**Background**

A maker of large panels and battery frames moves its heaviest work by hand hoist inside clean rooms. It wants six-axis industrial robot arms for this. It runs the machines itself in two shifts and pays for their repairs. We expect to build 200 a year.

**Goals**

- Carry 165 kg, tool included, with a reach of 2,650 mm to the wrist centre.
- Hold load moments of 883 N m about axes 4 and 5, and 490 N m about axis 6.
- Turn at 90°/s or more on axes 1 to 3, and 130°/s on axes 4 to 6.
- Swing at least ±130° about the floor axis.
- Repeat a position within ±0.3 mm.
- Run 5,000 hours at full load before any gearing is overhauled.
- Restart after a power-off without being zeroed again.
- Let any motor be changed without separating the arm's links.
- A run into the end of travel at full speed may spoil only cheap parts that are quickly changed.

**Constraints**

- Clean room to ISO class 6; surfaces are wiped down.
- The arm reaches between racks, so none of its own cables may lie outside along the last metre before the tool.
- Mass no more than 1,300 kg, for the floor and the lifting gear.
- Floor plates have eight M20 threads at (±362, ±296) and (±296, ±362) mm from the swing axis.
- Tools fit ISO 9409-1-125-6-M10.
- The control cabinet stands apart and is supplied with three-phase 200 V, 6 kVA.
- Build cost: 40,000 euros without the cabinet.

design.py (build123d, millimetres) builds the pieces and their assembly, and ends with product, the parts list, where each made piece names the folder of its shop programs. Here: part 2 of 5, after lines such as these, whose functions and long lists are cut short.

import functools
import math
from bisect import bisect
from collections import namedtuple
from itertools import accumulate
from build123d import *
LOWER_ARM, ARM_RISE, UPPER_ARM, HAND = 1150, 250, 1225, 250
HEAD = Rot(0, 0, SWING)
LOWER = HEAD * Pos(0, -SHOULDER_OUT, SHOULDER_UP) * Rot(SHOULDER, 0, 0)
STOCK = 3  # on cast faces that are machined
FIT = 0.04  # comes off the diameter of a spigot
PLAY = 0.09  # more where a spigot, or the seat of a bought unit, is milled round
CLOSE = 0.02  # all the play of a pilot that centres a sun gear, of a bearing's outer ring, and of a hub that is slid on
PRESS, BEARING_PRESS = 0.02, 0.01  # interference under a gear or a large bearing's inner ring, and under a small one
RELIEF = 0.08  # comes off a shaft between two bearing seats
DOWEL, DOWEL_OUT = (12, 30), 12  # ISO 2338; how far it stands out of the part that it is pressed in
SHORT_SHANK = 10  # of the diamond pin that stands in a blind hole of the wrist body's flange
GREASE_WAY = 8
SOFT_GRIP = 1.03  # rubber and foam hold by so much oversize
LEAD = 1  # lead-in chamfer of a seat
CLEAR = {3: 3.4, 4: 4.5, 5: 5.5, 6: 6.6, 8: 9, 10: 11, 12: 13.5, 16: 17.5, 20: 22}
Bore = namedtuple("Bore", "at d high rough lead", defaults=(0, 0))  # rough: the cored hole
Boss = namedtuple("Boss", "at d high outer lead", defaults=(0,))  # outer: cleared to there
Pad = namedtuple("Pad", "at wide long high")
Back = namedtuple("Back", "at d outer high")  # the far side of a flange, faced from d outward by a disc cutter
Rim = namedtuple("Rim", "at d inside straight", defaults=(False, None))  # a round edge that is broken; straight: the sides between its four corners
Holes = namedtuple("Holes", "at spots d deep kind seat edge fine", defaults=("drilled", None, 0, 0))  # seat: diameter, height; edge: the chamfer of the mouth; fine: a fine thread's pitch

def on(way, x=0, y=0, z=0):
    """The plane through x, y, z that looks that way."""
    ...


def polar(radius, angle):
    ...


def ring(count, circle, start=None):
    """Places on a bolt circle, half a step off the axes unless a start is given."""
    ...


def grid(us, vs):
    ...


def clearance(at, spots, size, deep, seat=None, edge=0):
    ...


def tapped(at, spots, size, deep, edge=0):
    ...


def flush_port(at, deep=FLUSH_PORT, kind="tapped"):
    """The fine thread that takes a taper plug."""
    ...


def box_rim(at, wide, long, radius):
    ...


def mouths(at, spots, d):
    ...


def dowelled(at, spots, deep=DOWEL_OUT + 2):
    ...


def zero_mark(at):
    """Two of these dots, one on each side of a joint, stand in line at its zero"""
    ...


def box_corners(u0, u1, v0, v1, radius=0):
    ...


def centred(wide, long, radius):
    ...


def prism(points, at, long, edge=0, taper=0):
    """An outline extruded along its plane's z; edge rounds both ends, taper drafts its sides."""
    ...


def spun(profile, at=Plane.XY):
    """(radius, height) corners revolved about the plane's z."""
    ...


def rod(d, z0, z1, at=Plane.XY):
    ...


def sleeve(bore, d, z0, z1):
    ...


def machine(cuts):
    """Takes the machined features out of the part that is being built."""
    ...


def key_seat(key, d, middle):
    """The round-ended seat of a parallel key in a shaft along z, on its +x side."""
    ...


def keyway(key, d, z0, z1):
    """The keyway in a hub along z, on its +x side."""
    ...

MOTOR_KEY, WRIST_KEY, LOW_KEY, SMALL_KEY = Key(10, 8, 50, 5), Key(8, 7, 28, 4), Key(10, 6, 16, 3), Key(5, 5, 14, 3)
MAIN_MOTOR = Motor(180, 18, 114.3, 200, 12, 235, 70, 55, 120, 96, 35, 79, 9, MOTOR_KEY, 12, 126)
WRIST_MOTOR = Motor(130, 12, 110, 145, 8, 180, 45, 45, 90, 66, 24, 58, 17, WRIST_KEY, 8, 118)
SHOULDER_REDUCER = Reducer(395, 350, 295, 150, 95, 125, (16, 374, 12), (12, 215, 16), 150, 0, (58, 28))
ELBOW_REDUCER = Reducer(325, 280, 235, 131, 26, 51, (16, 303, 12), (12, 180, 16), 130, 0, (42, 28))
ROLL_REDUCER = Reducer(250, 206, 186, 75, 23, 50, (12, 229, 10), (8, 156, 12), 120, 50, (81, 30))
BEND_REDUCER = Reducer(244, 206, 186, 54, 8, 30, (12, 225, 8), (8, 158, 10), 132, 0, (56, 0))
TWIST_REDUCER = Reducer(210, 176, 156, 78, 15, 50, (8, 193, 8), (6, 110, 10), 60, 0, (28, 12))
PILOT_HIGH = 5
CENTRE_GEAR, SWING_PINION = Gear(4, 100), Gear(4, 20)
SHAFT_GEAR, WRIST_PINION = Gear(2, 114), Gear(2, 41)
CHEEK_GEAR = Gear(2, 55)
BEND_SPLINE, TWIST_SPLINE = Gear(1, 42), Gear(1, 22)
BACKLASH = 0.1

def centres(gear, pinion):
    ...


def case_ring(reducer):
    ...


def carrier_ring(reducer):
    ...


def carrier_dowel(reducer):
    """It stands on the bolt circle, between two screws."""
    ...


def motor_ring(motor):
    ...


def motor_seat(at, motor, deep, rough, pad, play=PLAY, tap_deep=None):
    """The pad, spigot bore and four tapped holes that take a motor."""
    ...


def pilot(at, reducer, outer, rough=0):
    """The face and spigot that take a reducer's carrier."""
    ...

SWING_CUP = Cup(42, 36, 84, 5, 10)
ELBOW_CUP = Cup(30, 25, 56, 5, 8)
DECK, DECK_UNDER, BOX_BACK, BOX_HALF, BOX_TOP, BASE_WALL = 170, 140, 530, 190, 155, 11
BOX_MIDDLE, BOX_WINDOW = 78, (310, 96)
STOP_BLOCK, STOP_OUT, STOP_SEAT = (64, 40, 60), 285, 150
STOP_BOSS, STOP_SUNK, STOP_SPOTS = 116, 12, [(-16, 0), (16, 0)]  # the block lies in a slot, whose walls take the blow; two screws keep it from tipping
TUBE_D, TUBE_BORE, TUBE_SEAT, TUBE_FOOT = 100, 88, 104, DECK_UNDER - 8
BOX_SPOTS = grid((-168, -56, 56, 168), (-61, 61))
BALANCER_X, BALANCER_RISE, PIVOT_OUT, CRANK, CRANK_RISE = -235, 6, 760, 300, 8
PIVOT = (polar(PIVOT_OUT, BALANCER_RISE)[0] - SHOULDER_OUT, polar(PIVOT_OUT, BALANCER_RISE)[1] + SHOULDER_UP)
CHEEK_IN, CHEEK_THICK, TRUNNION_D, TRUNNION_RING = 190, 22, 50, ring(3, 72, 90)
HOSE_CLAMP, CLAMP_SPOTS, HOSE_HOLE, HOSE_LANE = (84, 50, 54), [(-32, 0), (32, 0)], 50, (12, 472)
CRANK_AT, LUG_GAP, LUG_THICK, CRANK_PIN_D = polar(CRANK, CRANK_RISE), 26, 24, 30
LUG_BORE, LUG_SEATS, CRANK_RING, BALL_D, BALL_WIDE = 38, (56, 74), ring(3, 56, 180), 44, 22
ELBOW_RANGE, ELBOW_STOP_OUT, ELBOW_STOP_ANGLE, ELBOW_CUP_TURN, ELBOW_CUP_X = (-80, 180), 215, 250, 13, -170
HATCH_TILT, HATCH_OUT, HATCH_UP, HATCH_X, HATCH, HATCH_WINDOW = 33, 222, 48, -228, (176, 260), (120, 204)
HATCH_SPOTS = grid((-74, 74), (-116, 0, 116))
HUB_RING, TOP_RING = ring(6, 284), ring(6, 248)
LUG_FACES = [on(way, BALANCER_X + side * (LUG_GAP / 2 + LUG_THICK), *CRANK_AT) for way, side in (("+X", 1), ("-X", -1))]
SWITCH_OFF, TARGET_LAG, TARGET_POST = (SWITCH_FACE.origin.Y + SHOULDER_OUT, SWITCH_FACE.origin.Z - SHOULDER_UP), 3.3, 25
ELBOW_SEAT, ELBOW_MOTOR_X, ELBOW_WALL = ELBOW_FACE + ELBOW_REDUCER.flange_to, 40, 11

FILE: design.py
ROOT_Y, GEAR_FRONT, GEAR_BACK, WRIST_MOTOR_Y, TWIST_MOTOR_Y = -125, -100, -41, -25, 70
BOX_FRONT, BOX_REAR, HOUSING_LOW, HOUSING_LEFT, HOOD_LEFT = -174, -111, -172, 398, 384
WRIST_MOTOR_ANGLE = 27
WRIST_MOTOR_AT = polar(centres(SHAFT_GEAR, WRIST_PINION), WRIST_MOTOR_ANGLE)
ROOT_SPIGOT, ROOT_RING, ROOT_DOWEL, MIDDLE_BEARING = 244, ring(12, 286), [(143, 0)], (40, 62, 12)  # 6908
MIDDLE_SEAT, MIDDLE_RING, MIDDLE_BOLT_FACE = -38, ring(3, 73, 0), on("+Y", 0, -17, ARM_RISE)  # a retainer clamps that bearing's outer ring
GEAR_CASE = [(-166, 84, 164), (24, 84), (24, 112), (HOOD_LEFT, 112), (HOOD_LEFT, 300, 70), (300, 396, 110), (20, 416, 300), (-166, 416, 164)]
FRONT_BOX = [(ELBOW_SEAT - 9, HOUSING_LOW, 24), (HOUSING_LEFT, HOUSING_LOW, 24), (HOUSING_LEFT, 74, 20), (ELBOW_SEAT - 9, 74, 20)]
BARREL_END, BARREL_MOUTH, ROOT_BOSS, TWIST_PAD, WRIST_PAD = -185, 362, 324, (136, 136, 12), (132, 132, 12)
ELBOW_BARREL = [(0, BARREL_END - STOCK), (BARREL_MOUTH / 2, BARREL_END - STOCK), (183, -112, 12), (158, -96, 12), (156, -44, 16), (0, -44)]
ELBOW_ROOM = [(0, BARREL_END - 10), (167, BARREL_END - 10), (167, ELBOW_SEAT - STOCK), (136, ELBOW_SEAT - STOCK), (136, -58), (132, -55), (88, -55), (88, ELBOW_MOTOR_X - 24, 14), (53, ELBOW_MOTOR_X - 24), (53, ELBOW_MOTOR_X + 6), (0, ELBOW_MOTOR_X + 6)]  # cored
HOUSING_RIB, HOUSING_RIB_X, HOUSING_RIB_THICK = [(-38, 150), (113, 135), (20, 228, 200), (-38, 320)], -148, 24  # ties the back of the gear case to the barrel
REDUCER_WALL = [(0, -170), (174, -170), (174, -104), (153, -98), (151, -42), (0, -42)]  # no other room reaches into it
ELBOW_AXIS, ROOT_FACE = on("-X", ELBOW_SEAT), on("-Y", 0, ROOT_Y, ARM_RISE)
ELBOW_MOTOR_FACE, TWIST_MOTOR_FACE = on("+X", ELBOW_MOTOR_X), on("+Y", 0, TWIST_MOTOR_Y, ARM_RISE)
ROLL_MOTOR_FACE, BEND_MOTOR_FACE = [on("+Y", WRIST_MOTOR_AT[0], WRIST_MOTOR_Y, ARM_RISE + side * WRIST_MOTOR_AT[1]) for side in (-1, 1)]
LID_FACE, LID, LID_WINDOW, LID_SPOTS = on("-Y", 110, BOX_FRONT, -82), (264, 132), (212, 82), grid((-120, 0, 120), (-54, 54))
SIDE_FACE, SIDE, SIDE_WINDOW, SIDE_SPOTS = on("+X", HOOD_LEFT, -35, 190), (150, 128), (102, 80), grid((-64, 64), (-53, 53))
SHELF_FACE, SHELF_SPOTS = on("-Z", 0, -142, HOUSING_LOW), [(x, 0) for x in (-70, 55, 180, 305)]
CLAMP_FACE = on("+Y", 0, 108, 0)
CLAMP_BOSS = [(0, -19), (9, -19, 3), (11, 0), (0, 0)]  # keeps the hose clamp's hole out of the reducer's grease room
WRIST_MOTOR_TAP, COVER_TAP = 15, 10.5  # blind holes keep a floor under the drill's point
HOOD_HOLE, BOX_HOLE, WALL_HOLE_D = on("+Y", 305, 52, 190), on("+Y", 320, BOX_REAR, -110), 50
# Grease in and out, with the wall's thickness: two for the elbow reducer, two for the wrist's spur gears
HOUSING_PLUGS = [(on("+Y", -24, 108, -62), 16), (on("-Z", -20, 40, -108), 13), *[(on("+Y", -105, WRIST_MOTOR_Y - 1, ARM_RISE + z), 17) for z in (-45, 45)]]
HOUSING_CUTS = [
    Bore(on("-X", BARREL_END), 372, STOCK + 1, 324), Rim(on("-X", BARREL_END), BARREL_MOUTH),
    Bore(ELBOW_AXIS, 330, STOCK + 1, 262),
    Bore(ELBOW_AXIS.offset(-82), ELBOW_REDUCER.body, 82, 272, LEAD),
    tapped(ELBOW_AXIS, case_ring(ELBOW_REDUCER), 12, 28),
    *motor_seat(ELBOW_MOTOR_FACE, MAIN_MOTOR, 26, 106, 186, 0),
    Bore(ROOT_FACE, 332, 10, 226),
    Bore(ROOT_FACE.offset(-27), ROOT_SPIGOT, 27, 236, LEAD),
    Bore(on("-Y", 0, GEAR_BACK + 1, ARM_RISE), 240, STOCK + 1, 44),  # clears the bend gear by 4
    Bore(on("-Y", 0, MIDDLE_SEAT, ARM_RISE), 92, STOCK + 2, 44),
    Bore(on("-Y", 0, MIDDLE_SEAT + MIDDLE_BEARING[2], ARM_RISE), MIDDLE_BEARING[1] + CLOSE, MIDDLE_BEARING[2], 50, LEAD),
    clearance(MIDDLE_BOLT_FACE, MIDDLE_RING, 5, MIDDLE_BOLT_FACE.origin.Y - MIDDLE_SEAT, seat=(10, 4)),
    tapped(ROOT_FACE, ROOT_RING, 12, 26),
    *motor_seat(TWIST_MOTOR_FACE, WRIST_MOTOR, 24, 102, 150), box_rim(TWIST_MOTOR_FACE, *TWIST_PAD),
    *[cut for face in (ROLL_MOTOR_FACE, BEND_MOTOR_FACE) for cut in motor_seat(face, WRIST_MOTOR, 18, 102, 134, tap_deep=WRIST_MOTOR_TAP)],
]
HOUSING_JIG = [tapped(LID_FACE, LID_SPOTS, 6, COVER_TAP), tapped(SIDE_FACE, SIDE_SPOTS, 6, COVER_TAP), tapped(SHELF_FACE, SHELF_SPOTS, 8, 14),
               tapped(CLAMP_FACE, CLAMP_SPOTS, 6, 12), *[tapped(face, [(0, 0)], 12, deep) for face, deep in HOUSING_PLUGS],
               dowelled(ROOT_FACE, ROOT_DOWEL, DOWEL[1] - DOWEL_OUT), zero_mark(on("+Y", -168, 181.5))]


def elbow_lug():
    """Its two ends meet the arm's cups 2 degrees past the range"""
    ends = [[tuple((Rot(0, 0, ELBOW_STOP_ANGLE + end + side * (ELBOW_CUP_TURN + 2)) * Pos(out, side * ELBOW_CUP.long / 2)).position)[:2] for out in (160, ELBOW_STOP_OUT + 21)]
            for end, side in zip(ELBOW_RANGE, (-1, 1))]
    crown = polar(ELBOW_STOP_OUT + 30, ELBOW_STOP_ANGLE + sum(ELBOW_RANGE) / 2 - 180)
    with BuildPart() as lug:
        add(prism([ends[0][0], (*ends[0][1], 3), (*crown, 150), (*ends[1][1], 3), ends[1][0]], on("+X", BARREL_END + 1), 48))
        add(rod(340, -10, 120, ROOT_FACE), mode=Mode.SUBTRACT)
    return lug.part


@functools.cache
def housing_skin():
    with BuildPart() as skin:
        add(prism(GEAR_CASE, on("-Y", 0, WRIST_MOTOR_Y - 1), WRIST_MOTOR_Y - ROOT_Y - 3, edge=12))
        add(prism([(236, 114, 14), (HOOD_LEFT, 114), (HOOD_LEFT, 296, 60), (310, 372, 70), (236, 372, 30)], on("-Y", 0, 52), 110, edge=10))
        add(prism(FRONT_BOX, on("-Y", 0, BOX_REAR), BOX_REAR - BOX_FRONT, edge=10))
        add(prism([(BOX_FRONT + 4, 40), (BOX_REAR, 40), (BOX_REAR, 190), (ROOT_Y + 4, 190), (BOX_FRONT + 4, 80, 40)], on("+X", 180), HOOD_LEFT - 182))
        add(prism(box_corners(4, 200, 58, 128), on("-Y", 0, BOX_REAR - 2), 8))
        add(prism(box_corners(14, 54, 98, 126, 6), on("-Y", 0, -82), 36))
        add(spun(ELBOW_BARREL, on("+X")))
        add(elbow_lug())
        add(prism(HOUSING_RIB, on("+X", HOUSING_RIB_X), HOUSING_RIB_THICK))
        add(prism(box_corners(-124, 108, -108, 108, 30), on("+X", -60), ELBOW_MOTOR_X + 60 + STOCK))
        add(rod(ROOT_BOSS, -20, STOCK, ROOT_FACE))
        add(prism(centred(*TWIST_PAD), on("+Y", 0, WRIST_MOTOR_Y - 6, ARM_RISE), TWIST_MOTOR_Y - WRIST_MOTOR_Y + 6 + STOCK))
        for face in (ROLL_MOTOR_FACE, BEND_MOTOR_FACE):
            add(prism(centred(*WRIST_PAD), face.offset(-14), 14 + STOCK))
    return skin.part


def gear_room():
    with BuildPart() as room:
        add(spun([(0, 37), (150, 37, 10), (150, 80, 10), (0, 80)], on("+Y", 0, ROOT_Y, ARM_RISE)))
        add(prism(box_corners(100, 203, ARM_RISE - 50, ARM_RISE + 50), on("-Y", 0, GEAR_BACK - 6), 51))
        add([spun(REDUCER_WALL, on("+X")), prism(box_corners(-200, 200, 0, 125), on("-Y"), 130)], mode=Mode.SUBTRACT)
        add(spun([(0, -STOCK - 2), (118, -STOCK - 2), (118, 24), (123, 28), (123, GEAR_BACK - ROOT_Y - 1, 6), (25, GEAR_BACK - ROOT_Y - 1),
                  (25, 110), (51, 110, 4), (51, TWIST_MOTOR_Y - ROOT_Y + 5), (0, TWIST_MOTOR_Y - ROOT_Y + 5)], on("+Y", 0, ROOT_Y, ARM_RISE)))
        for face in (ROLL_MOTOR_FACE, BEND_MOTOR_FACE):
            add(spun([(0, GEAR_FRONT - WRIST_MOTOR_Y), (57, GEAR_FRONT - WRIST_MOTOR_Y, 8), (57, -17), (51, -15), (51, 5), (0, 5)], face))
    return room.part


def box_room():
    wide, high = LID_WINDOW
    with BuildPart() as room:
        add(prism(box_corners(ELBOW_SEAT + 2, HOUSING_LEFT - ELBOW_WALL, HOUSING_LOW + 20, 60, 14), on("-Y", 0, BOX_REAR - ELBOW_WALL), BOX_REAR - BOX_FRONT - 2 * ELBOW_WALL - 5))
        add(prism([(-156, 40), (-124, 40), (-124, 100), (-146, 100), (-156, 76)], on("+X", 194), 174))
        add(spun(REDUCER_WALL, on("+X")), mode=Mode.SUBTRACT)
        add(prism(box_corners(-wide / 2, wide / 2, -high / 2, high / 2, 14), LID_FACE.offset(-20), 21))
        add(rod(WALL_HOLE_D, -16, 1, BOX_HOLE))
    return room.part


def hood_room():
    wide, high = SIDE_WINDOW
    with BuildPart() as room:
        add(prism([(216, 126, 14), (HOOD_LEFT - 16, 126, 14), (HOOD_LEFT - 16, 294, 56), (294, 382, 90), (216, 388, 14)], on("-Y", 0, -38), 74))
        add(prism([(248, 127, 10), (HOOD_LEFT - 17, 127, 10), (HOOD_LEFT - 17, 290, 48), (304, 359, 56), (248, 359, 18)], on("-Y", 0, 40), 82))
        add(prism(box_corners(-wide / 2, wide / 2, -high / 2, high / 2, 14), SIDE_FACE.offset(-20), 21))
        add(rod(WALL_HOLE_D, -16, 1, HOOD_HOLE))
    return room.part


def elbow_room():
    with BuildPart() as room:
        add(spun(ELBOW_ROOM, on("+X")))
        add(prism(box_corners(-110, 95, -95, 95, 40), on("+X", -70), 76, edge=6))
        add(spun(CLAMP_BOSS, Plane(Location(CLAMP_FACE) * Pos(*CLAMP_SPOTS[0]))), mode=Mode.SUBTRACT)
    return room.part


def housing_rooms():
    return [elbow_room(), gear_room(), box_room(), hood_room()]


def make_elbow_housing():
    with BuildPart() as housing:
        add(housing_skin())
        add(housing_rooms(), mode=Mode.SUBTRACT)
        machine(HOUSING_CUTS + HOUSING_JIG)
    return housing.part


# ---------------------------------------------------------------- upper arm: along z, from the elbow housing's face
ROLL_FACE, ROOT_FLANGE, ROOT_R, FRONT_R = -945, 25, 161, 130
TUBE_LONG = ROOT_Y - ROLL_FACE - ROLL_REDUCER.flange_to
OUTER_BEARING, WEB_CIRCLE = (60, 85, 13), 150  # 6912
OUTER_RING = ring(4, WEB_CIRCLE, 30)  # a retainer clamps its outer ring; the screws are driven through the roll gear's web
ROLL_SEAL, ROLL_WALL = (63, 85, 10), TUBE_LONG - 30  # a wall with a shaft seal closes the roll reducer's grease room
TUBE_PAD = on("+Y", 0, 123, 500)  # for the user's cable clip
TUBE_SKIN = [(0, -15), (ROOT_SPIGOT / 2 + 4, -15), (ROOT_SPIGOT / 2 + 4, -STOCK), (ROOT_R, -STOCK), (ROOT_R, ROOT_FLANGE + STOCK, 4), (122, ROOT_FLANGE + STOCK, 8),
             (116, 110, 300), (104, 520, 60), (121, 556, 30), (121, 600, 4), (127, 606, 4), (FRONT_R, TUBE_LONG + STOCK), (0, TUBE_LONG + STOCK)]
TUBE_ROOM = [(0, -17), (38, -17), (38, 10), (108, 10, 12), (106, 110, 300), (94, 522, 60), (111, 560, 30), (117, ROLL_WALL - 16, 14), (38, ROLL_WALL - 16),
             (38, ROLL_WALL + STOCK), (54, ROLL_WALL + STOCK), (62, ROLL_WALL - 4), (99, ROLL_WALL - 4, 3), (99, TUBE_LONG + 5), (0, TUBE_LONG + 5)]  # cored
TUBE_FRONT, TUBE_BACK = on("+Z", z=TUBE_LONG), on("-Z")
TUBE_CUTS = [
    Bore(TUBE_BACK.offset(12), 270, STOCK + 1, 66),
    Boss(TUBE_BACK, ROOT_SPIGOT - FIT - PLAY, 12, 340, LEAD),
    Bore(TUBE_BACK.offset(12 - OUTER_BEARING[2]), OUTER_BEARING[1] + CLOSE, OUTER_BEARING[2], 76, LEAD),
    Back(TUBE_BACK.offset(-ROOT_FLANGE), 260, 2 * ROOT_R + 2, STOCK + 2),
    clearance(TUBE_BACK, ROOT_RING, 12, ROOT_FLANGE), dowelled(TUBE_BACK, ROOT_DOWEL), tapped(TUBE_BACK.offset(12), OUTER_RING, 6, 14),
    Rim(TUBE_BACK, 2 * ROOT_R), Bore(TUBE_FRONT, 280, STOCK + 1, 188), Rim(TUBE_FRONT, 2 * FRONT_R),
    Bore(on("+Z", z=ROLL_WALL), ROLL_REDUCER.body + PLAY, TUBE_LONG - ROLL_WALL, 198, LEAD),
    Bore(on("+Z", z=ROLL_WALL), 124, STOCK + 1, 66), Bore(on("+Z", z=ROLL_WALL - ROLL_SEAL[2]), ROLL_SEAL[1], ROLL_SEAL[2], 76, LEAD),
    tapped(TUBE_FRONT, case_ring(ROLL_REDUCER), 10, 24), tapped(TUBE_PAD, [(0, 0)], 8, 14), zero_mark(on("+Y", 0, 129.5, TUBE_LONG - 10)),
]


def tube_skin():
    with BuildPart() as skin:
        add(spun(TUBE_SKIN))
        add(spun([(0, -24), (17, -24), (14, 0, 3), (0, 0)], TUBE_PAD))
    return skin.part


def make_upper_arm():
    with BuildPart() as arm:
        add(tube_skin())
        add(spun(TUBE_ROOM), mode=Mode.SUBTRACT)
        machine(TUBE_CUTS)
    return arm.part


# ---------------------------------------------------------------- wrist body: about the wrist centre
WRIST_BACK, WRIST_FLANGE, BEND_FACE, BEND_FLANGE = UPPER_ARM + ROLL_FACE, 22, -62, 16
NECK_BEARINGS, CROSS_BEARINGS, RETAINER_D, RETAINER_RING = (78, 150), (52, 79), 80, ring(3, 65)
CROSS_BEARING, TILT_BEARING, TILT_SEAL = (30, 55, 13), (75, 105, 16), (80, 100, 10)  # 6006 and 6915
TILT_SEAT_X, TRUNNION_END, NOSE_R = 74, 92, 68
TILT_BEARING_X = TRUNNION_END - TILT_BEARING[2]  # the retainer holds its inner ring to the shoulder, and its outer ring floats in the seat
NECK = [(0, 0), (42, 0), (42, 176, 20), (61, 218, 24), (62, WRIST_BACK - WRIST_FLANGE - STOCK), (98, WRIST_BACK - WRIST_FLANGE - STOCK, 4),
        (98, WRIST_BACK + STOCK), (64, WRIST_BACK + STOCK), (64, WRIST_BACK + PILOT_HIGH + STOCK), (0, WRIST_BACK + PILOT_HIGH + STOCK)]
NECK_ROOM = [(0, 0), (28.5, 0), (28.5, 165), (33, 170), (33, 190, 10), (50, 222, 16), (50, WRIST_BACK + 10), (0, WRIST_BACK + 10)]  # cored
NOSE = [(0, BEND_FACE - PILOT_HIGH - STOCK), (70, BEND_FACE - PILOT_HIGH - STOCK), (70, BEND_FACE - STOCK), (94, BEND_FACE - STOCK), (94, BEND_FACE + BEND_FLANGE + 2, 4),
        (NOSE_R, BEND_FACE + BEND_FLANGE + 2), (NOSE_R, 56, 18), (43, 56), (43, TRUNNION_END + STOCK), (0, TRUNNION_END + STOCK)]
NOSE_ROOM = [(0, BEND_FACE - 10), (57, BEND_FACE - 10), (57, 46, 8), (24, 46), (24, TRUNNION_END + 5), (0, TRUNNION_END + 5)]  # cored
WRIST_BACK_FACE, WRIST_RIGHT = on("+Y", 0, WRIST_BACK), on("-X", BEND_FACE)
WRIST_BOLT_FACE, BEND_BOLT_FACE = on("-Y", 0, WRIST_BACK - WRIST_FLANGE), on("+X", BEND_FACE + BEND_FLANGE)
# Grease in and out, with the wall's thickness. The screws of the two mitre gears on the roll axis are driven through these holes
MITRE_SCREW_AT = 68
WRIST_PLUGS = [(on("-Y", 0, -NOSE_R), 10), (on("+Z", 0, MITRE_SCREW_AT, 42), 14.5)]


def cross_seat(y):
    """The seat of a cross shaft's two bearings, and the holes for their retainer."""
    return [Bore(on("+X", CROSS_BEARINGS[0], y), CROSS_BEARING[1] + CLOSE, TRUNNION_END - CROSS_BEARINGS[0], 48, LEAD), Bore(on("+X", 40, y), 52, 12, 48),
            tapped(on("+X", TRUNNION_END, y), RETAINER_RING, 4, 8)]


WRIST_CUTS = [
    *pilot(WRIST_BACK_FACE, ROLL_REDUCER, 212, 90),
    Bore(on("+Y", 0, NECK_BEARINGS[0]), MIDDLE_BEARING[1] + CLOSE, 90, 57),
    Back(WRIST_BACK_FACE.offset(-WRIST_FLANGE), 130, 198, STOCK + 2),
    clearance(WRIST_BACK_FACE, carrier_ring(ROLL_REDUCER), 12, WRIST_FLANGE), dowelled(WRIST_BACK_FACE, carrier_dowel(ROLL_REDUCER)),
    *pilot(WRIST_RIGHT, BEND_REDUCER, 204, 106),
    Bore(on("-X", 22), 118, 22 - BEND_FACE + PILOT_HIGH, 114),  # clears the bend mitre by 2
    Back(WRIST_RIGHT.offset(-BEND_FLANGE), 2 * NOSE_R + 1, 190, 3),
    clearance(WRIST_RIGHT, carrier_ring(BEND_REDUCER), 10, BEND_FLANGE), dowelled(WRIST_RIGHT, carrier_dowel(BEND_REDUCER), SHORT_SHANK),
    Bore(on("+X", TRUNNION_END), 100, STOCK + 1, 40),
    Boss(on("+X", TILT_BEARING_X), TILT_BEARING[0] + BEARING_PRESS, TRUNNION_END - TILT_BEARING_X, 122, LEAD),
    Boss(on("+X", 57), TILT_SEAL[0], TILT_BEARING_X - 57, 122, LEAD),
    *cross_seat(0),
    *[flush_port(face, deep) for face, deep in WRIST_PLUGS], zero_mark(on("+Z", 0, WRIST_BACK - 9, 98)), zero_mark(on("+Z", 34, 0, NOSE_R)),
]


def wrist_skin():
    with BuildPart() as skin:
        add(spun(NOSE, on("+X")))
        add(spun(NECK, on("+Y")))
    return skin.part


def wrist_room():
    with BuildPart() as room:
        add(spun(NOSE_ROOM, on("+X")))
        add(spun(NECK_ROOM, on("+Y")))
    return room.part


def make_wrist_body():
    with BuildPart() as body:
        add(wrist_skin())
        add(wrist_room(), mode=Mode.SUBTRACT)
        machine(WRIST_CUTS)
    return body.part


# ---------------------------------------------------------------- tilt housing, bend cap and wrist cover: about the wrist centre
CROSS_OUT, FLANGE_THICK = centres(CHEEK_GEAR, CHEEK_GEAR), 20
TWIST_FACE = HAND - FLANGE_THICK
TWIST_SEAT = TWIST_FACE - TWIST_REDUCER.flange_to
CHEEK_X, CHEEK_FLOOR, CHEEK_RIM, CAP_PAD_X = 60, 94, 114, -108
EGG, EGG_ROOM = (94, 72), (78, 61)
COVER_SPOTS = [polar(86, angle) for angle in (0, 52, 104, -52, -104)] + [(u - CROSS_OUT, v) for u, v in (polar(66.5, -125), polar(66.5, 125))]
CAP_SPOTS, CAP_DOWELS = [(-140, z) for z in (-28, 0, 28)] + [(-166, -50), (-166, 50)], [(-140, -50), (-140, 50)]
TWIST_CONE = [(0, 100), (36, 100), (58, 128, 30), (104, 148, 5), (105, TWIST_SEAT + STOCK), (0, TWIST_SEAT + STOCK)]
TWIST_ROOM = [(0, 109), (29, 109, 8), (32, 135), (60, 143), (84, 155), (84, TWIST_SEAT + 5), (0, TWIST_SEAT + 5)]  # cored
TILT_FRONT, CHEEK_FACE, CAP_PAD = on("-Y", 0, -TWIST_SEAT), on("+X", CHEEK_RIM), on("-X", CAP_PAD_X)
TILT_CUTS = [
    Bore(TILT_FRONT, 216, STOCK + 1, 156),
    Bore(TILT_FRONT.offset(-29), TWIST_REDUCER.body + PLAY, 29, 130, LEAD),
    tapped(TILT_FRONT, case_ring(TWIST_REDUCER), 8, 12),
    Pad(on("+X", CHEEK_RIM, -44), 296, 204, STOCK + 1),
    Bore(on("+X", TRUNNION_END), 124, 4, 90), Bore(on("+X", TRUNNION_END, -CROSS_OUT), RETAINER_D + 2, 4, 40),
    Bore(on("+X", TILT_SEAT_X), TILT_BEARING[1] + CLOSE, TRUNNION_END - TILT_SEAT_X, 86, LEAD),
    Bore(on("+X", TILT_SEAT_X - TILT_SEAL[2]), TILT_SEAL[1], TILT_SEAL[2], 86),
    *cross_seat(-CROSS_OUT),
    tapped(CHEEK_FACE, COVER_SPOTS, 5, 12),
    Pad(on("-X", CAP_PAD_X, -153), 72, 144, STOCK + 1),
    tapped(CAP_PAD, CAP_SPOTS, 10, 18), dowelled(CAP_PAD, CAP_DOWELS, DOWEL[1] - DOWEL_OUT),
]
TILT_PLUGS = [on("+Z", 39, -106, 43), on("-Z", 99, -CROSS_OUT, -81)]  # grease in at the mitre gears, and out at the cheek
TILT_JIG = [*[tapped(face, [(0, 0)], 12, deep) for face, deep in zip(TILT_PLUGS, (19, 25))],
            Holes(on("+X", CHEEK_FLOOR), [(-145, 30)], GREASE_WAY, 52),  # from the one room to the other
            zero_mark(on("+Z", 85, 0, 96)), zero_mark(on("+Z", 0, 8 - TWIST_SEAT, 105))]


def egg(radii, at, apart=CROSS_OUT):
    """The outline round the two gears in the cheek."""
    lean = math.degrees(math.asin((radii[0] - radii[1]) / apart))
    big, small = [[(u + x, side * v) for side in (1, -1) for u, v in [polar(r, 90 + lean)]] for r, x in zip(radii, (0, -apart))]
    with BuildSketch() as sketch:
        with BuildLine():
            ThreePointArc(big[0], (radii[0], 0), big[1])
            Line(big[1], small[1])
            ThreePointArc(small[1], (-apart - radii[1], 0), small[0])
            Line(small[0], big[0])
        make_face()
    face = sketch.face()
    return (face if face.normal_at().Z > 0 else -face).moved(Location(at))


def tilt_skin():
    with BuildPart() as skin:
        extrude(egg(EGG, on("+X", CHEEK_X)), CHEEK_RIM + STOCK - CHEEK_X)
        fillet(skin.faces().sort_by(Axis.X)[0].edges(), 12)
        add(spun([(0, -12), (36, -12, 12), (37, CHEEK_X + 5), (0, CHEEK_X + 5)], on("+X", 0, -CROSS_OUT)))
        add(spun(TWIST_CONE, on("-Y")))
        add(prism(box_corners(-TWIST_SEAT + 2, -127, -62, 62, 10), on("+X", CAP_PAD_X - STOCK), 66))
        add([rod(27, -16, 0, face) for face in TILT_PLUGS])
    return skin.part

def tilt_room():
    with BuildPart() as room:
        extrude(egg(EGG_ROOM, on("+X", CHEEK_FLOOR)), CHEEK_RIM + 5 - CHEEK_FLOOR)
        add(rod(86, CHEEK_X - 2, CHEEK_FLOOR + 1, on("+X")))
        add(spun([(0, 4), (28, 4, 8), (28, 40), (24, 44), (24, CHEEK_FLOOR + 1), (0, CHEEK_FLOOR + 1)], on("+X", 0, -CROSS_OUT)))
        add(spun(TWIST_ROOM, on("-Y")))
    return room.part


def make_tilt_housing():
    with BuildPart() as housing:
        add(tilt_skin())
        add(tilt_room(), mode=Mode.SUBTRACT)
        machine(TILT_CUTS + TILT_JIG)
    return housing.part


CAP_SEAT, CAP_BOLT_X, CAP_END, CAP_D = BEND_FACE - BEND_REDUCER.flange_to, -124, -146, 246
CAP_SKIN = [(0, CAP_SEAT + STOCK), (CAP_D / 2, CAP_SEAT + STOCK), (121, CAP_BOLT_X - 2, 3), (104, CAP_BOLT_X - 2), (102, CAP_END, 12), (0, CAP_END)]
CAP_ROOM = [(0, CAP_SEAT + 5), (100, CAP_SEAT + 5), (98.5, -124), (93, -137, 4), (0, -137)]  # cored
CAP_INSIDE, CAP_BOLT_FACE = on("+X", CAP_SEAT), on("-X", CAP_BOLT_X)
CAP_CUTS = [
    Bore(CAP_INSIDE, 260, STOCK + 1, 186), Rim(CAP_INSIDE, CAP_D),
    Bore(CAP_INSIDE.offset(-25), BEND_REDUCER.body + PLAY, 25, 196, LEAD),
    Pad(on("+X", CAP_PAD_X, -159), 68, 170, 2 * STOCK), dowelled(on("+X", CAP_PAD_X), CAP_DOWELS, 18),
    clearance(CAP_BOLT_FACE, case_ring(BEND_REDUCER), 8, CAP_SEAT - CAP_BOLT_X, seat=(15, 3)),
    clearance(CAP_BOLT_FACE, CAP_SPOTS, 10, CAP_PAD_X - CAP_BOLT_X, seat=(18, 3)),
]
CAP_PLUGS = [(0, 0), (0, 70)]  # grease in and out
CAP_JIG = [tapped(on("-X", CAP_END), CAP_PLUGS, 12, 10)]


def cap_casting():
    with BuildPart() as cap:
        add(spun(CAP_SKIN, on("+X")))
        add(prism([(-60, -96), (-60, 96), (-TWIST_SEAT + 1, 64, 10), (-TWIST_SEAT + 1, -64, 10)], on("-X", CAP_PAD_X + STOCK), CAP_PAD_X + STOCK - CAP_BOLT_X + 1.5, taper=2))
        add(spun(CAP_ROOM, on("+X")), mode=Mode.SUBTRACT)
    return cap.part


def make_bend_cap():
    with BuildPart() as cap:
        add(cap_casting())
        machine(CAP_CUTS + CAP_JIG)
    return cap.part


COVER_RIM, COVER_HIGH, COVER_ROOM = 8, 20, (72, 55)
COVER_BOLT_FACE = on("+X", CHEEK_RIM + COVER_RIM)
COVER_CUTS = [Pad(on("-X", CHEEK_RIM, -44), 296, 204, STOCK + 1), clearance(on("-X", CHEEK_RIM), [(u, -v) for u, v in COVER_SPOTS], 5, COVER_RIM)]


def cover_room():
    with BuildPart() as room:
        extrude(egg(COVER_ROOM, CHEEK_FACE.offset(-STOCK)), COVER_HIGH - 4, taper=15)
    return room.part


def cover_casting():
    with BuildPart() as cover:
        extrude(egg(EGG, CHEEK_FACE.offset(-STOCK)), COVER_RIM + STOCK, taper=3)
        extrude(egg((79, 61), COVER_BOLT_FACE), COVER_HIGH - COVER_RIM, taper=12)
        fillet(cover.faces().sort_by(Axis.X)[-1].edges(), 8)
        add(cover_room(), mode=Mode.SUBTRACT)
    return cover.part


def make_wrist_cover():
    with BuildPart() as cover:
        add(cover_casting())
        machine(COVER_CUTS)
    return cover.part


# ---------------------------------------------------------------- balancer: along z, from its pivot toward the lower arm
CAN_R, CAN_BACK, CAN_FRONT, CAN_SEAT, CAN_BOSS, BUSH, BUSH_FLANGE = 155, -208, 355, 290, 182, (40, 44, 25), (53, 2)
CAN_RING, ROD_D, GUIDE_BUSH, GUIDE_END = ring(8, 308), 40, (40, 44, 60), 335
CAN_SKIN = [(0, CAN_BACK - 12), (CAN_R, CAN_BACK, 34), (CAN_R, CAN_FRONT - 60, 30), (166, CAN_FRONT - 32, 20), (166, CAN_FRONT + STOCK), (0, CAN_FRONT + STOCK)]
BREATHER_FACE, BREATHER_D = on("-Z", z=CAN_BACK - 10.5), 40
CAN_ROOM = [(0, CAN_BACK - 14), (BREATHER_D / 2, CAN_BACK - 14), (BREATHER_D / 2, CAN_BACK), (CAN_R - 8, CAN_BACK + 10, 24), (CAN_R - 8, CAN_FRONT - 40), (142, CAN_FRONT - 30), (142, CAN_FRONT + 5), (0, CAN_FRONT + 5)]  # cored
CAN_MOUTH, CAN_SIDES = on("+Z", z=CAN_FRONT), [on("+X", CAN_BOSS), on("-X", -CAN_BOSS)]
CAN_THROAT = 38  # the cap's seat is bored right through the thick rim, so that piston and springs pass
CAN_CUTS = [
    Bore(CAN_MOUTH, 350, STOCK + 1, 274), Bore(CAN_MOUTH.offset(-CAN_THROAT), CAN_SEAT, CAN_THROAT, 284, LEAD), tapped(CAN_MOUTH, CAN_RING, 10, 22),
    *[cut for face in CAN_SIDES for cut in (Bore(face, 90, STOCK + 1), Bore(face.offset(-BUSH[2] - 2), BUSH[1], BUSH[2] + 2, 0, LEAD))],
]


def can_skin():
    with BuildPart() as skin:
        add(spun(CAN_SKIN))
        for face in CAN_SIDES:
            add(spun([(0, -40), (46, -40), (38, STOCK), (0, STOCK)], face))
    return skin.part


def make_balancer_can():
    with BuildPart() as can:
        add(can_skin())
        add(spun(CAN_ROOM), mode=Mode.SUBTRACT)
        machine(CAN_CUTS)
    return can.part


# Each spring is centred at both ends by a step, and the next one stands on that step
SPRING_SEAT, SPRING_PILOTS, SPRING_STEP, CAN_CAP_THICK = CAN_FRONT - 6, (238, 198, 164), 5, 16
PILOT_STOCK = [(d / 2 + STOCK + k, SPRING_SEAT - STOCK - SPRING_STEP * (n + 1 - k)) for n, d in enumerate(SPRING_PILOTS) for k in (1, 0)][::-1]
GUIDE_BACK = GUIDE_END - GUIDE_BUSH[2] - 2
CAN_CAP = [(17, GUIDE_BACK), (25, GUIDE_BACK), (26, GUIDE_BACK - 3), (34, GUIDE_BACK - 3, 4), (36, GUIDE_END - 14, 8), (54, GUIDE_END - 14, 12), (66, PILOT_STOCK[0][1]), *PILOT_STOCK,
           (149, SPRING_SEAT - STOCK), (149.5, CAN_FRONT - STOCK), (165.5, CAN_FRONT - STOCK), (166.5, CAN_FRONT + CAN_CAP_THICK + 2), (135, CAN_FRONT + CAN_CAP_THICK + 2, 12),
           (52, GUIDE_END + STOCK, 8), (17, GUIDE_END + STOCK)]
CAN_CAP_CUTS = [
    Pad(on("+Z", 178, 0, CAN_FRONT - STOCK - 0.5), 30, 100, 24),  # where the gate was
    *[Boss(on("-Z", z=SPRING_SEAT - SPRING_STEP * n), d, SPRING_STEP + STOCK + 1, outer) for n, (d, outer) in enumerate(zip(SPRING_PILOTS, (310, 250, 210)))][::-1],
    Boss(on("-Z", z=CAN_FRONT), CAN_SEAT - FIT - PLAY, CAN_FRONT - SPRING_SEAT, 346, LEAD),
    clearance(on("+Z", z=CAN_FRONT + CAN_CAP_THICK), CAN_RING, 10, CAN_CAP_THICK, seat=(20, 3)),
    Bore(on("+Z", z=GUIDE_END), 70, STOCK + 1, 28), Bore(on("+Z", z=GUIDE_BACK - 1), GUIDE_BUSH[1], GUIDE_END - GUIDE_BACK + 1, 34, LEAD),
]


def make_balancer_cap():
    with BuildPart() as cap:
        add(spun(CAN_CAP))
        machine(CAN_CAP_CUTS)
    return cap.part


PIN_AT = (LOWER * Pos(BALANCER_X, *CRANK_AT)).position
PIVOT_AT = (HEAD * Pos(BALANCER_X, *PIVOT)).position
BALANCER = Location(Plane(PIVOT_AT, x_dir=HEAD.x_axis.direction, z_dir=PIN_AT - PIVOT_AT))
BALANCER_LONG = (PIN_AT - PIVOT_AT).length
DRAWN_OUT = BALANCER_LONG - (PIVOT_OUT - CRANK)


# ---------------------------------------------------------------- gears and shafts
def broken(profile, size=0.5):
    """A turned profile with its outside corners chamfered."""
    turn = lambda a, b, c: (b[0] - a[0]) * (c[1] - b[1]) - (b[1] - a[1]) * (c[0] - b[0])
    corners = list(zip(profile[-1:] + profile[:-1], profile, profile[1:] + profile[:1]))
    sense, out = sum(a[0] * b[1] - b[0] * a[1] for a, b, _ in corners), []
    for a, b, c in corners:
        back, ahead = math.dist(a, b), math.dist(b, c)
        if b[0] > 0 and turn(a, b, c) * math.copysign(1, sense) > 0.9 * back * ahead and min(back, ahead) >= 2.5 * size:
            out += [(b[0] + (p[0] - b[0]) * size / run, b[1] + (p[1] - b[1]) * size / run) for p, run in ((a, back), (c, ahead))]
        else:
            out.append(b)
    return out


def stepped(outside, inside=((0, 0),), start=0):
    """A turned profile from steps (diameter, z where it ends), outside and inside."""
    def side(steps):
        ends = [start] + [z for _, z in steps[:-1]] + [outside[-1][1]]
        return [(d / 2, z) for (d, _), a, b in zip(steps, ends, ends[1:]) for z in (a, b)]
    return side(outside) + side(inside)[::-1]


def half_tooth(module, teeth, radius, backlash):
    """Half the angle of a 20 degree involute tooth at that radius."""
    involute = lambda a: math.tan(a) - a
    base = module * teeth / 2 * math.cos(math.radians(20))
    return (math.pi * module / 2 - backlash) / (module * teeth) + involute(math.radians(20)) - involute(math.acos(min(1, base / radius)))


def tooth_corners(gear, backlash=BACKLASH, heights=(-1.25, -0.8, -0.35, 0.1, 0.55, 1), foot=0):
    """The corners of all teeth; the first tooth stands on +x."""
    radii = [gear.module * (gear.teeth / 2 + h) for h in heights]
    flank = [(r, math.degrees(half_tooth(*gear, r, backlash) + foot * share / r)) for r, share in zip(radii, (1, 0.12, 0, 0, 0, 0))]
    return [polar(r, 360 * k / gear.teeth + side * a) for k in range(gear.teeth) for side in (-1, 1) for r, a in flank[::-side]]


def tooth_gaps(gear, z0, z1):
    """The ring that a hob takes away."""
    base = gear.teeth / 2 * (math.cos(math.radians(20)) - 1)  # under it the flanks run straight
    heights = (-1.25, -0.98, base, 0.1, 1.02) if base > -0.8 else (-1.25, -0.1, 1.02)
    corners, edges, n = tooth_corners(gear, heights=heights, foot=0.17 * gear.module * (base > -0.8)), [], len(heights)
    for k in range(0, len(corners), n):
        flank = corners[k:k + n][::-1 if k // n % 2 else 1]
        edges += [Edge.make_three_point_arc(*flank[-3:]), *[Edge.make_line(*flank[i:i + 2]) for i in range(n - 3)], Edge.make_line(corners[k + n - 1], corners[(k + n) % len(corners)])]
    rim = Wire.make_circle(tip(gear) / 2 + gear.module)
    return Solid.extrude(Face(rim, [Wire(edges)]), (0, 0, z1 - z0)).moved(Pos(0, 0, z0))


def tip(gear):
    return gear.module * (gear.teeth + 2)


def spline_hole(spline):
    """The corners of the hole that takes a splined shaft; a shaper cuts it, and runs out in a groove."""
    return tooth_corners(spline, -0.04, (-1, 0, 1.2))


def meshed(gear, pinion, toward, turned=0):
    """How far the pinion is turned when it lies at the angle toward from a gear that is turned so far."""
    return toward + 180 + 180 / pinion.teeth + (toward - turned) * gear.teeth / pinion.teeth


Wheel = namedtuple("Wheel", "gear start end outside bore key")
SWING_PINION_WHEEL = Wheel(SWING_PINION, 0, 34, [(tip(SWING_PINION), 34), (56, 71)], MAIN_MOTOR.shaft, MOTOR_KEY)
WRIST_PINION_WHEEL = Wheel(WRIST_PINION, 0, 19, [(tip(WRIST_PINION), 19), (42, 42)], WRIST_MOTOR.shaft, WRIST_KEY)
ROLL_WHEEL = Wheel(SHAFT_GEAR, 0, 17, [(tip(SHAFT_GEAR), 17), (84, 40), (73, 47)], OUTER_BEARING[0], LOW_KEY)
BEND_WHEEL = Wheel(SHAFT_GEAR, 0, 17, [(tip(SHAFT_GEAR), 17), (51, 23)], MIDDLE_BEARING[0], LOW_KEY)
CHEEK_WHEEL = Wheel(CHEEK_GEAR, 0, 14, [(tip(CHEEK_GEAR), 14), (36, 19)], 15, SMALL_KEY)
WEB_HOLES = Holes(on("+Z", z=17), ring(8, 150), 25, 17)


def wheel_profile(wheel, grinding_stock=0):
    return broken(stepped(wheel.outside, [(wheel.bore - 2 * grinding_stock, 0)]))


def spur_wheel(wheel, holes=()):
    with BuildPart() as part:
        add(spun(wheel_profile(wheel)))
        add(tooth_gaps(wheel.gear, wheel.start, wheel.end), mode=Mode.SUBTRACT)
        add(keyway(wheel.key, wheel.bore, 0, wheel.outside[-1][1]), mode=Mode.SUBTRACT)
        machine(holes)
    return part.part


def make_swing_pinion():
    return spur_wheel(SWING_PINION_WHEEL)


def make_wrist_pinion():
    return spur_wheel(WRIST_PINION_WHEEL)


def make_roll_gear():
    return spur_wheel(ROLL_WHEEL, [WEB_HOLES])


def make_bend_gear():
    return spur_wheel(BEND_WHEEL, [WEB_HOLES])


def make_cheek_gear():
    return spur_wheel(CHEEK_WHEEL)


CENTRE_GEAR_UP, CENTRE_RIM, CENTRE_WEB, CENTRE_BORE, CENTRE_RING = 376, 30, 14, 124, ring(6, 150)
CENTRE_CUTS = [
    Bore(on("+Z", z=CENTRE_WEB), 350, CENTRE_RIM - CENTRE_WEB, 116),
    Bore(on("+Z", z=-0.5), CENTRE_BORE, CENTRE_WEB + 0.5, 116, 0.5),
    clearance(on("+Z", z=CENTRE_WEB), CENTRE_RING, 8, CENTRE_WEB),
]
CENTRE_WINDOWS = (ring(6, 260, 0), 60)


def make_centre_gear():
    with BuildPart() as gear:
        with BuildSketch():
            Circle(tip(CENTRE_GEAR) / 2)
            with Locations(*CENTRE_WINDOWS[0]):
                Circle(CENTRE_WINDOWS[1] / 2, mode=Mode.SUBTRACT)
        extrude(amount=CENTRE_RIM)
        machine(CENTRE_CUTS)
        add(tooth_gaps(CENTRE_GEAR, 0, CENTRE_RIM), mode=Mode.SUBTRACT)
    return gear.part


# Shafts lie along z. keys: key, shaft diameter, middle. spline: teeth, from, to. socket: the same, inside. reliefs: diameter, from, to. holes: in its end.
Shaft = namedtuple("Shaft", "profile keys spline socket reliefs holes", defaults=((), None, None, (), ()))
SPLINE_LEAD, RUN_OUT = 2, 4


def led_in(profile, d, end):
    """A shaft's profile with a long chamfer where its spline meets the other."""
    k = next(k for k, (r, z) in enumerate(profile) if abs(r - d / 2) < 0.1 and abs(z - end) < 0.6)
    outside = profile[k - 1][1] < profile[k][1]
    lead = [(d / 2, end - SPLINE_LEAD), (d / 2 - SPLINE_LEAD, end)] if outside else [(d / 2 + SPLINE_LEAD + 0.5, end), (d / 2, end - SPLINE_LEAD - 0.5)]
    return profile[:k - (not outside)] + lead + profile[k + 1 + outside:]


def run_out(socket):
    """The groove behind an inside spline: diameter, from, to."""
    spline, start, _ = socket
    return tip(spline) + 1.5, start - RUN_OUT, start


OUTER_BACK, MIDDLE_BACK, INNER_BACK = -66, MIDDLE_SEAT + MIDDLE_BEARING[2], TWIST_MOTOR_Y - WRIST_MOTOR.reach - 1
PINION_BEARING, PINION_BEARINGS = (15, 28, 7), (50, 205)  # 6902
OUTER_SHAFT = Shaft(broken(stepped([(60 + PRESS, 60), (65, 784), (ROLL_SEAL[0] + PRESS, 804), (60 + PRESS, 834)], [(48, 0)])), [(LOW_KEY, 60, 22), (LOW_KEY, 60, 820)])
MIDDLE_SHAFT = Shaft(led_in(broken(stepped([(40 + PRESS, 35), (44, 982)], [(30, 918), (33, 982)])), 44, 982), [(LOW_KEY, 40, 25)], (BEND_SPLINE, 949, 982), reliefs=[(39, 934, 949)])
INNER_SHAFT = Shaft(led_in(broken(stepped([(24 + PRESS, 32), (25, 956), (24, 996)])), 24, 996), [(WRIST_KEY, 24, 16)], (TWIST_SPLINE, 968, 996), reliefs=[(19, 952, 968)])
# Gears that go on inside the wrist are slid on their keys and held by screws: nothing is pressed through a bearing's balls
BEND_PINION_SHAFT = Shaft(led_in(broken(stepped([(36 - CLOSE, 78), (40 + BEARING_PRESS, 90), (40 - RELIEF, 150), (40 + BEARING_PRESS, 162), (46, 198), (54, 250)],
                                                [(28 + CLOSE, 57), (20, 205), (28 + CLOSE, 213), (40, 250)], 44)), 40, 250), [(LOW_KEY, 36, 68)], None, (BEND_SPLINE, 218, 250))
TWIST_PINION_END, CROSS_END = 18.5, 110.5
TWIST_PINION_SHAFT = Shaft(led_in(broken(stepped([(15 - CLOSE, 50), (15 + BEARING_PRESS, 57), (15 - RELIEF, 205), (15 + BEARING_PRESS, 212), (19, 226), (31, 268)], [(0, 234), (20, 268)], TWIST_PINION_END)), 20, 268),
                           [(SMALL_KEY, 15, 29)], None, (TWIST_SPLINE, 239, 268), holes=[tapped(on("-Z", z=TWIST_PINION_END), [(0, 0)], 5, 11)])
CROSS_SHAFT = Shaft(broken(stepped([(15 + PRESS, 50), (30 + BEARING_PRESS, 65), (36, CROSS_BEARINGS[1]), (30 + BEARING_PRESS, TRUNNION_END), (15 - CLOSE, CROSS_END)], start=19)),
                    [(SMALL_KEY, 15, 29), (SMALL_KEY, 15, 101.5)], holes=[tapped(on("+Z", z=CROSS_END), [(0, 0)], 5, 11)])


def shaft(sizes):
    with BuildPart() as part:
        add(spun(sizes.profile))
        for key, d, middle in sizes.keys:
            add(key_seat(key, d, middle), mode=Mode.SUBTRACT)
        for d, z0, z1 in sizes.reliefs:
            add(spun(sleeve(d, 2 * d, z0, z1)), mode=Mode.SUBTRACT)
        if sizes.spline:
            add(tooth_gaps(*sizes.spline), mode=Mode.SUBTRACT)
        if sizes.socket:
            spline, z0, z1 = sizes.socket
            add([prism(spline_hole(spline), Plane.XY.offset(z0), z1 - z0), rod(*run_out(sizes.socket))], mode=Mode.SUBTRACT)
        machine(sizes.holes)
    return part.part


def make_outer_shaft():
    return shaft(OUTER_SHAFT)


def make_middle_shaft():
    return shaft(MIDDLE_SHAFT)


def make_inner_shaft():
    return shaft(INNER_SHAFT)


def make_bend_pinion_shaft():
    return shaft(BEND_PINION_SHAFT)


def make_twist_pinion_shaft():
    return shaft(TWIST_PINION_SHAFT)


def make_cross_shaft():
    return shaft(CROSS_SHAFT)


# ---------------------------------------------------------------- other turned pieces
COUPLING_D, COUPLING_LONG, THREAD_30, SET_SCREW = 40, 72, (30, 2), (6, 8)
PISTON_BACK, PISTON_SEAT, PISTON_HUB, ROD_END_LONG = -184, -176, -140, 110
ROD_SHOULDER = PIVOT_OUT - CRANK - ROD_END_LONG
# The end screw clamps the rod end's ball between the pin's shoulder and a sleeve. The pin's head is screwed to one lug, and the sleeve slides in the other
CRANK_PIN_LONG, CRANK_SHOULDER, CRANK_HEAD = LUG_GAP + 2 * LUG_THICK, LUG_THICK + (LUG_GAP - BALL_WIDE) / 2, 8
CRANK_SLEEVE_END = LUG_FACES[0].offset(1)
CABLE_TUBE = broken(stepped([(112, DECK_UNDER), (TUBE_SEAT + 0.09, DECK + PILOT_HIGH), (TUBE_D, 446)], [(TUBE_BORE, 0)], TUBE_FOOT), 1)
SPACER = broken(stepped([(46, NECK_BEARINGS[1] - NECK_BEARINGS[0] - MIDDLE_BEARING[2])], [(40.1, 0)]))
# The sleeve carries the bend mitre's thrust from the rear bearing to the floor of the roll reducer's recess; it leaves 0.2 of end play
SLEEVE_FROM = NECK_BEARINGS[1] + MIDDLE_BEARING[2]
SLEEVE_LONG = WRIST_BACK + PILOT_HIGH + 0.8 - SLEEVE_FROM
SLEEVE = broken(stepped([(MIDDLE_BEARING[1] - 0.1, SLEEVE_LONG), (ROLL_REDUCER.bore - 0.1, SLEEVE_LONG + 5)], [(56, 96), (46, 0)]))
STEADY_RING, STEADY_AT = broken(stepped([(29.6, 20)], [(25.1, 0)])), 490  # bonded to the inner shaft, it runs greased in the middle one and stops it whirling
POST = broken(stepped([(20, TARGET_POST)], [(13, 0)]))
COUPLING = broken(stepped([(COUPLING_D, COUPLING_LONG)], [(WRIST_MOTOR.shaft, 0)]))
COUPLING_HOLE = tapped(on("-Y", 0, -COUPLING_D / 2, COUPLING_LONG - 20), [(0, 0)], SET_SCREW[0], 9)  # pressed on the inner shaft, it is held on the motor's by a set screw
PISTON = broken(stepped([(282, PISTON_SEAT), *[(d, PISTON_SEAT + SPRING_STEP * (n + 1)) for n, d in enumerate(SPRING_PILOTS)], (60, PISTON_HUB)], [(THREAD_30[0], 0)], PISTON_BACK))
ROD_RELIEFS = [(27, PISTON_HUB - 4, PISTON_HUB), (27, ROD_SHOULDER, ROD_SHOULDER + 4)]
ROD_CHROME = 0.02  # hard chrome on the land that runs in the guide bush, which is ground that much under
PISTON_ROD = broken(stepped([(THREAD_30[0], PISTON_HUB), (ROD_D - 0.06 - 2 * ROD_CHROME, ROD_SHOULDER), (THREAD_30[0], ROD_SHOULDER + 42)], start=PISTON_BACK + 4), 1.5)
TRUNNION = broken(stepped([(BUSH[0] - 0.06, CAN_BOSS + BUSH_FLANGE[1] + 0.6 - CHEEK_IN - CHEEK_THICK), (TRUNNION_D - FIT, 0), (92, 10)], start=-52), 1)
CRANK_PIN = broken(stepped([(CRANK_PIN_D - FIT, -CRANK_SHOULDER), (LUG_BORE - FIT, 0), (68, CRANK_HEAD)], start=-CRANK_PIN_LONG))
CRANK_SLEEVE = broken(stepped([(LUG_BORE - FIT, CRANK_SHOULDER + 1)], [(CRANK_PIN_D, 0)]))
TRUNNION_HOLES = [clearance(on("+Z", z=10), TRUNNION_RING, 8, 10)]
CRANK_PIN_HOLES = [tapped(on("-Z", z=-CRANK_PIN_LONG), [(0, 0)], 12, 26), clearance(on("+Z", z=CRANK_HEAD), CRANK_RING, 6, CRANK_HEAD)]

# ISO 9409-1-125-6-M10: boss 160 h8, recess 80 H7, pin hole 10 H7
TOOL_RECESS, TOOL_BOSS = (80, 8), (160, 8)
TOOL_FLANGE = broken(stepped([(TWIST_REDUCER.pilot - FIT, 0), (208, FLANGE_THICK - TOOL_BOSS[1]), (TOOL_BOSS[0], FLANGE_THICK)], [(0, FLANGE_THICK - TOOL_RECESS[1]), (TOOL_RECESS[0], FLANGE_THICK)], -PILOT_HIGH), 1)
TOOL_FACE, FLANGE_BOLT_FACE = on("+Z", z=FLANGE_THICK), on("+Z", z=FLANGE_THICK - 11)
FLANGE_HOLES = [clearance(FLANGE_BOLT_FACE, carrier_ring(TWIST_REDUCER), 10, FLANGE_THICK - 11, seat=(18, 11)), dowelled(TOOL_FACE, carrier_dowel(TWIST_REDUCER), FLANGE_THICK),
                tapped(TOOL_FACE, ring(6, 125), 10, FLANGE_THICK), Holes(TOOL_FACE, [(62.5, 0)], 10, FLANGE_THICK, "reamed")]
FLANGE_RIMS = [rim for holes in FLANGE_HOLES for rim in mouths(TOOL_FACE, holes.spots, holes.seat[0] if holes.seat else holes.d)]
FLANGE_JIG = [zero_mark(on("+Y", 0, 104, 6))]


def turned(profile, holes=()):
    with BuildPart() as part:
        add(spun(profile))
        machine(holes)
    return part.part


def make_cable_tube():
    return turned(CABLE_TUBE)


def make_bearing_spacer():
    return turned(SPACER)


def make_bearing_sleeve():
    return turned(SLEEVE)


def make_target_post():
    return turned(POST)


def make_steady_ring():
    return turned(STEADY_RING)


def make_coupling():
    with BuildPart() as coupling:
        add(spun(COUPLING))
        add(keyway(WRIST_KEY, WRIST_MOTOR.shaft, 0, COUPLING_LONG), mode=Mode.SUBTRACT)
        machine([COUPLING_HOLE])
    return coupling.part


def make_piston():
    return turned(PISTON)


def make_piston_rod():
    return shaft(Shaft(PISTON_ROD, reliefs=ROD_RELIEFS))


def make_trunnion():
    return turned(TRUNNION, TRUNNION_HOLES)


def make_crank_pin():
    return turned(CRANK_PIN, CRANK_PIN_HOLES)


def make_crank_sleeve():
    return turned(CRANK_SLEEVE)


def cup_profile(cup):
    hole = CLEAR[cup.screw] / 2
    return [(max(r, hole), z) for r, z in broken(stepped([(cup.d, cup.long)], [(0, cup.floor), (cup.bore, 0)]))]


def make_swing_stop():
    return turned(cup_profile(SWING_CUP))


def make_elbow_stop():
    return turned(cup_profile(ELBOW_CUP))


def make_tool_flange():
    return turned(TOOL_FLANGE, FLANGE_HOLES + FLANGE_RIMS + FLANGE_JIG)


# Nested compression springs: wire, outside, active coils, free length
# The middle one is wound left-handed, so that the coils can't catch. Their ends are ground, and at full reach each keeps the reserve of EN 13906
# They are shot-peened, and preloaded to half their greatest force: from upright to full reach they work between 330 and 700 MPa
OUTER_SPRING, MIDDLE_SPRING, INNER_SPRING = (20, 280, 6.75, 810), (17, 234, 8, 780), (14, 194, 9.5, 765)
SPRING_LONG = SPRING_SEAT - PISTON_SEAT - DRAWN_OUT


def spring(wire, outside, step):
    """The room that its coils fill."""
    return turned(sleeve(outside - 2 * wire, outside, 0, SPRING_LONG - 2 * step * SPRING_STEP))


def make_outer_spring():
    return spring(*OUTER_SPRING[:2], 0)


def make_middle_spring():
    return spring(*MIDDLE_SPRING[:2], 1)


def make_inner_spring():
    return spring(*INNER_SPRING[:2], 2)


# ---------------------------------------------------------------- milled pieces
PLATE_D, PLATE_THICK, PLATE_RING, PLATE_SEAT, PLATE_PLUGS = 350, 22, ring(8, 322), 15, [(0, 116), (0, -116)]
PLATE_BLANK = sleeve(106, PLATE_D, -6, PLATE_THICK + 2)
PLATE_TOP = on("+Z", z=PLATE_THICK)
PLATE_CUTS = [
    Bore(on("-Z", z=-4), PLATE_D + 14, STOCK, 96), Boss(on("-Z"), SHOULDER_REDUCER.carrier - CLOSE, 4, PLATE_D + 14, LEAD),
    Bore(PLATE_TOP, PLATE_D + 14, STOCK, 96), Bore(on("+Z", z=-5), MAIN_MOTOR.spigot, PLATE_THICK + 5, 106, LEAD),
    clearance(PLATE_TOP.offset(-9), PLATE_RING, 8, PLATE_THICK - 9, seat=(PLATE_SEAT, 9)),
    Rim(on("-Z"), PLATE_D), Rim(PLATE_TOP, PLATE_D), *mouths(PLATE_TOP, PLATE_RING, PLATE_SEAT),
]
PLATE_JIG = [tapped(PLATE_TOP, motor_ring(MAIN_MOTOR) + PLATE_PLUGS, 12, PLATE_THICK + 4)]


def make_motor_plate():
    return turned(PLATE_BLANK, PLATE_CUTS + PLATE_JIG)


STOP_HOLES = [clearance(on("+Z", z=STOP_BLOCK[2]), STOP_SPOTS, 16, STOP_BLOCK[2])]


def make_stop_block():
    with BuildPart() as block:
        Box(*STOP_BLOCK, align=(Align.CENTER, Align.CENTER, Align.MIN))
        machine(STOP_HOLES)
    return block.part


# ---------------------------------------------------------------- sheet pieces
# shape and windows: (x, y, wide, high, corner radius), or (x, y, diameter); a shape may be a list of corners too
Flat = namedtuple("Flat", "thick shape windows")
SHEET, BOX_SHEET = 3, 4
GASKET, GASKET_GAP, LIMITER = 4, 2.5, (6.4, 10)  # the foam bridges the cast face; a steel ring round each screw sets its squeeze
INLETS, INLET_WINDOW, INLET_SPOTS = [(-84, -24), (-84, 24)], (84, 34), grid((-51, 51), (-15, 15))
EARTH_WASHER = (6.4, 11, 0.7)
BOARD, BOARD_AT, BOARD_SPOTS, STANDOFF, EARTH_AT = (100, 64, 1.6), (84, 0), grid((-45, 45), (-27, 27)), 8, (4, -30)
BOARD_CORNER, BOARD_HOLE, BOARD_PLUG, BOARD_CELL = 3, 3.2, (-40, 0), (-20, 10)
CELL_PEGS = [(BOARD_CELL[0] + u, BOARD_CELL[1] + v) for u, v in ((2.75, 6), (49.25, -6))]  # of the AA holder
INLET_HOLES = [(x + u, y + v) for x, y in INLETS for u, v in INLET_SPOTS]
BOARD_HOLES = [(BOARD_AT[0] + u, BOARD_AT[1] + v) for u, v in BOARD_SPOTS]
SHELF_X, SHELF_Y, BULKHEADS, BULKHEAD_THREAD = (-96, 336), (-168, 190), [(-50, 146), (90, 146), (230, 146)], 50


def round_holes(spots, d):
    return [(u, v, d) for u, v in spots]


def cover(size, spots, windows=(), thick=SHEET):
    return Flat(thick, (0, 0, *size), round_holes(spots, CLEAR[6]) + list(windows))


def gasket(plate, spots, window):
    return Flat(GASKET, plate.shape, round_holes(spots, round(LIMITER[1] / SOFT_GRIP, 1)) + [(0, 0, *window)])


BOX_PLATE, HUB_PLATE, TOP_PLATE = (358, 144, 10), (306,), (270,)
CONNECTOR_PLATE = cover(BOX_PLATE, BOX_SPOTS, [(*at, *INLET_WINDOW, 2) for at in INLETS] + [(*EARTH_AT, CLEAR[6])], BOX_SHEET)
CONNECTOR_PLATE_CUTS = [box_rim(face, *BOX_PLATE) for face in (on("-Z"), on("+Z", z=BOX_SHEET))]
CONNECTOR_PLATE_JIG = [tapped(on("+Z", z=BOX_SHEET), INLET_HOLES, 4, BOX_SHEET), Holes(on("+Z", z=BOX_SHEET), BOARD_HOLES, 4.2, BOX_SHEET, "reamed")]
HUB_COVER, TOP_COVER = cover(HUB_PLATE, HUB_RING, [(0, 0, 50)]), cover(TOP_PLATE, TOP_RING)
HUB_COVER_CUTS = [Rim(face, *HUB_PLATE) for face in (on("-Z"), on("+Z", z=SHEET))]
HATCH_COVER, LID_COVER = cover((*HATCH, 14), HATCH_SPOTS), cover((*LID, 12), LID_SPOTS)
SIDE_COVER = cover((*SIDE, 12), SIDE_SPOTS, [(0, 0, BULKHEAD_THREAD + 0.5)])
BOX_GASKET = gasket(CONNECTOR_PLATE, BOX_SPOTS, (*BOX_WINDOW, 14))
HATCH_GASKET = gasket(HATCH_COVER, HATCH_SPOTS, (*HATCH_WINDOW, 20))
LID_GASKET = gasket(LID_COVER, LID_SPOTS, (*LID_WINDOW, 14))
SIDE_GASKET = gasket(SIDE_COVER, SIDE_SPOTS, (*SIDE_WINDOW, 14))
END_WASHER, SMALL_WASHER = Flat(6, (0, 0, 48), [(0, 0, CLEAR[12])]), Flat(4, (0, 0, 34), [(0, 0, CLEAR[8])])
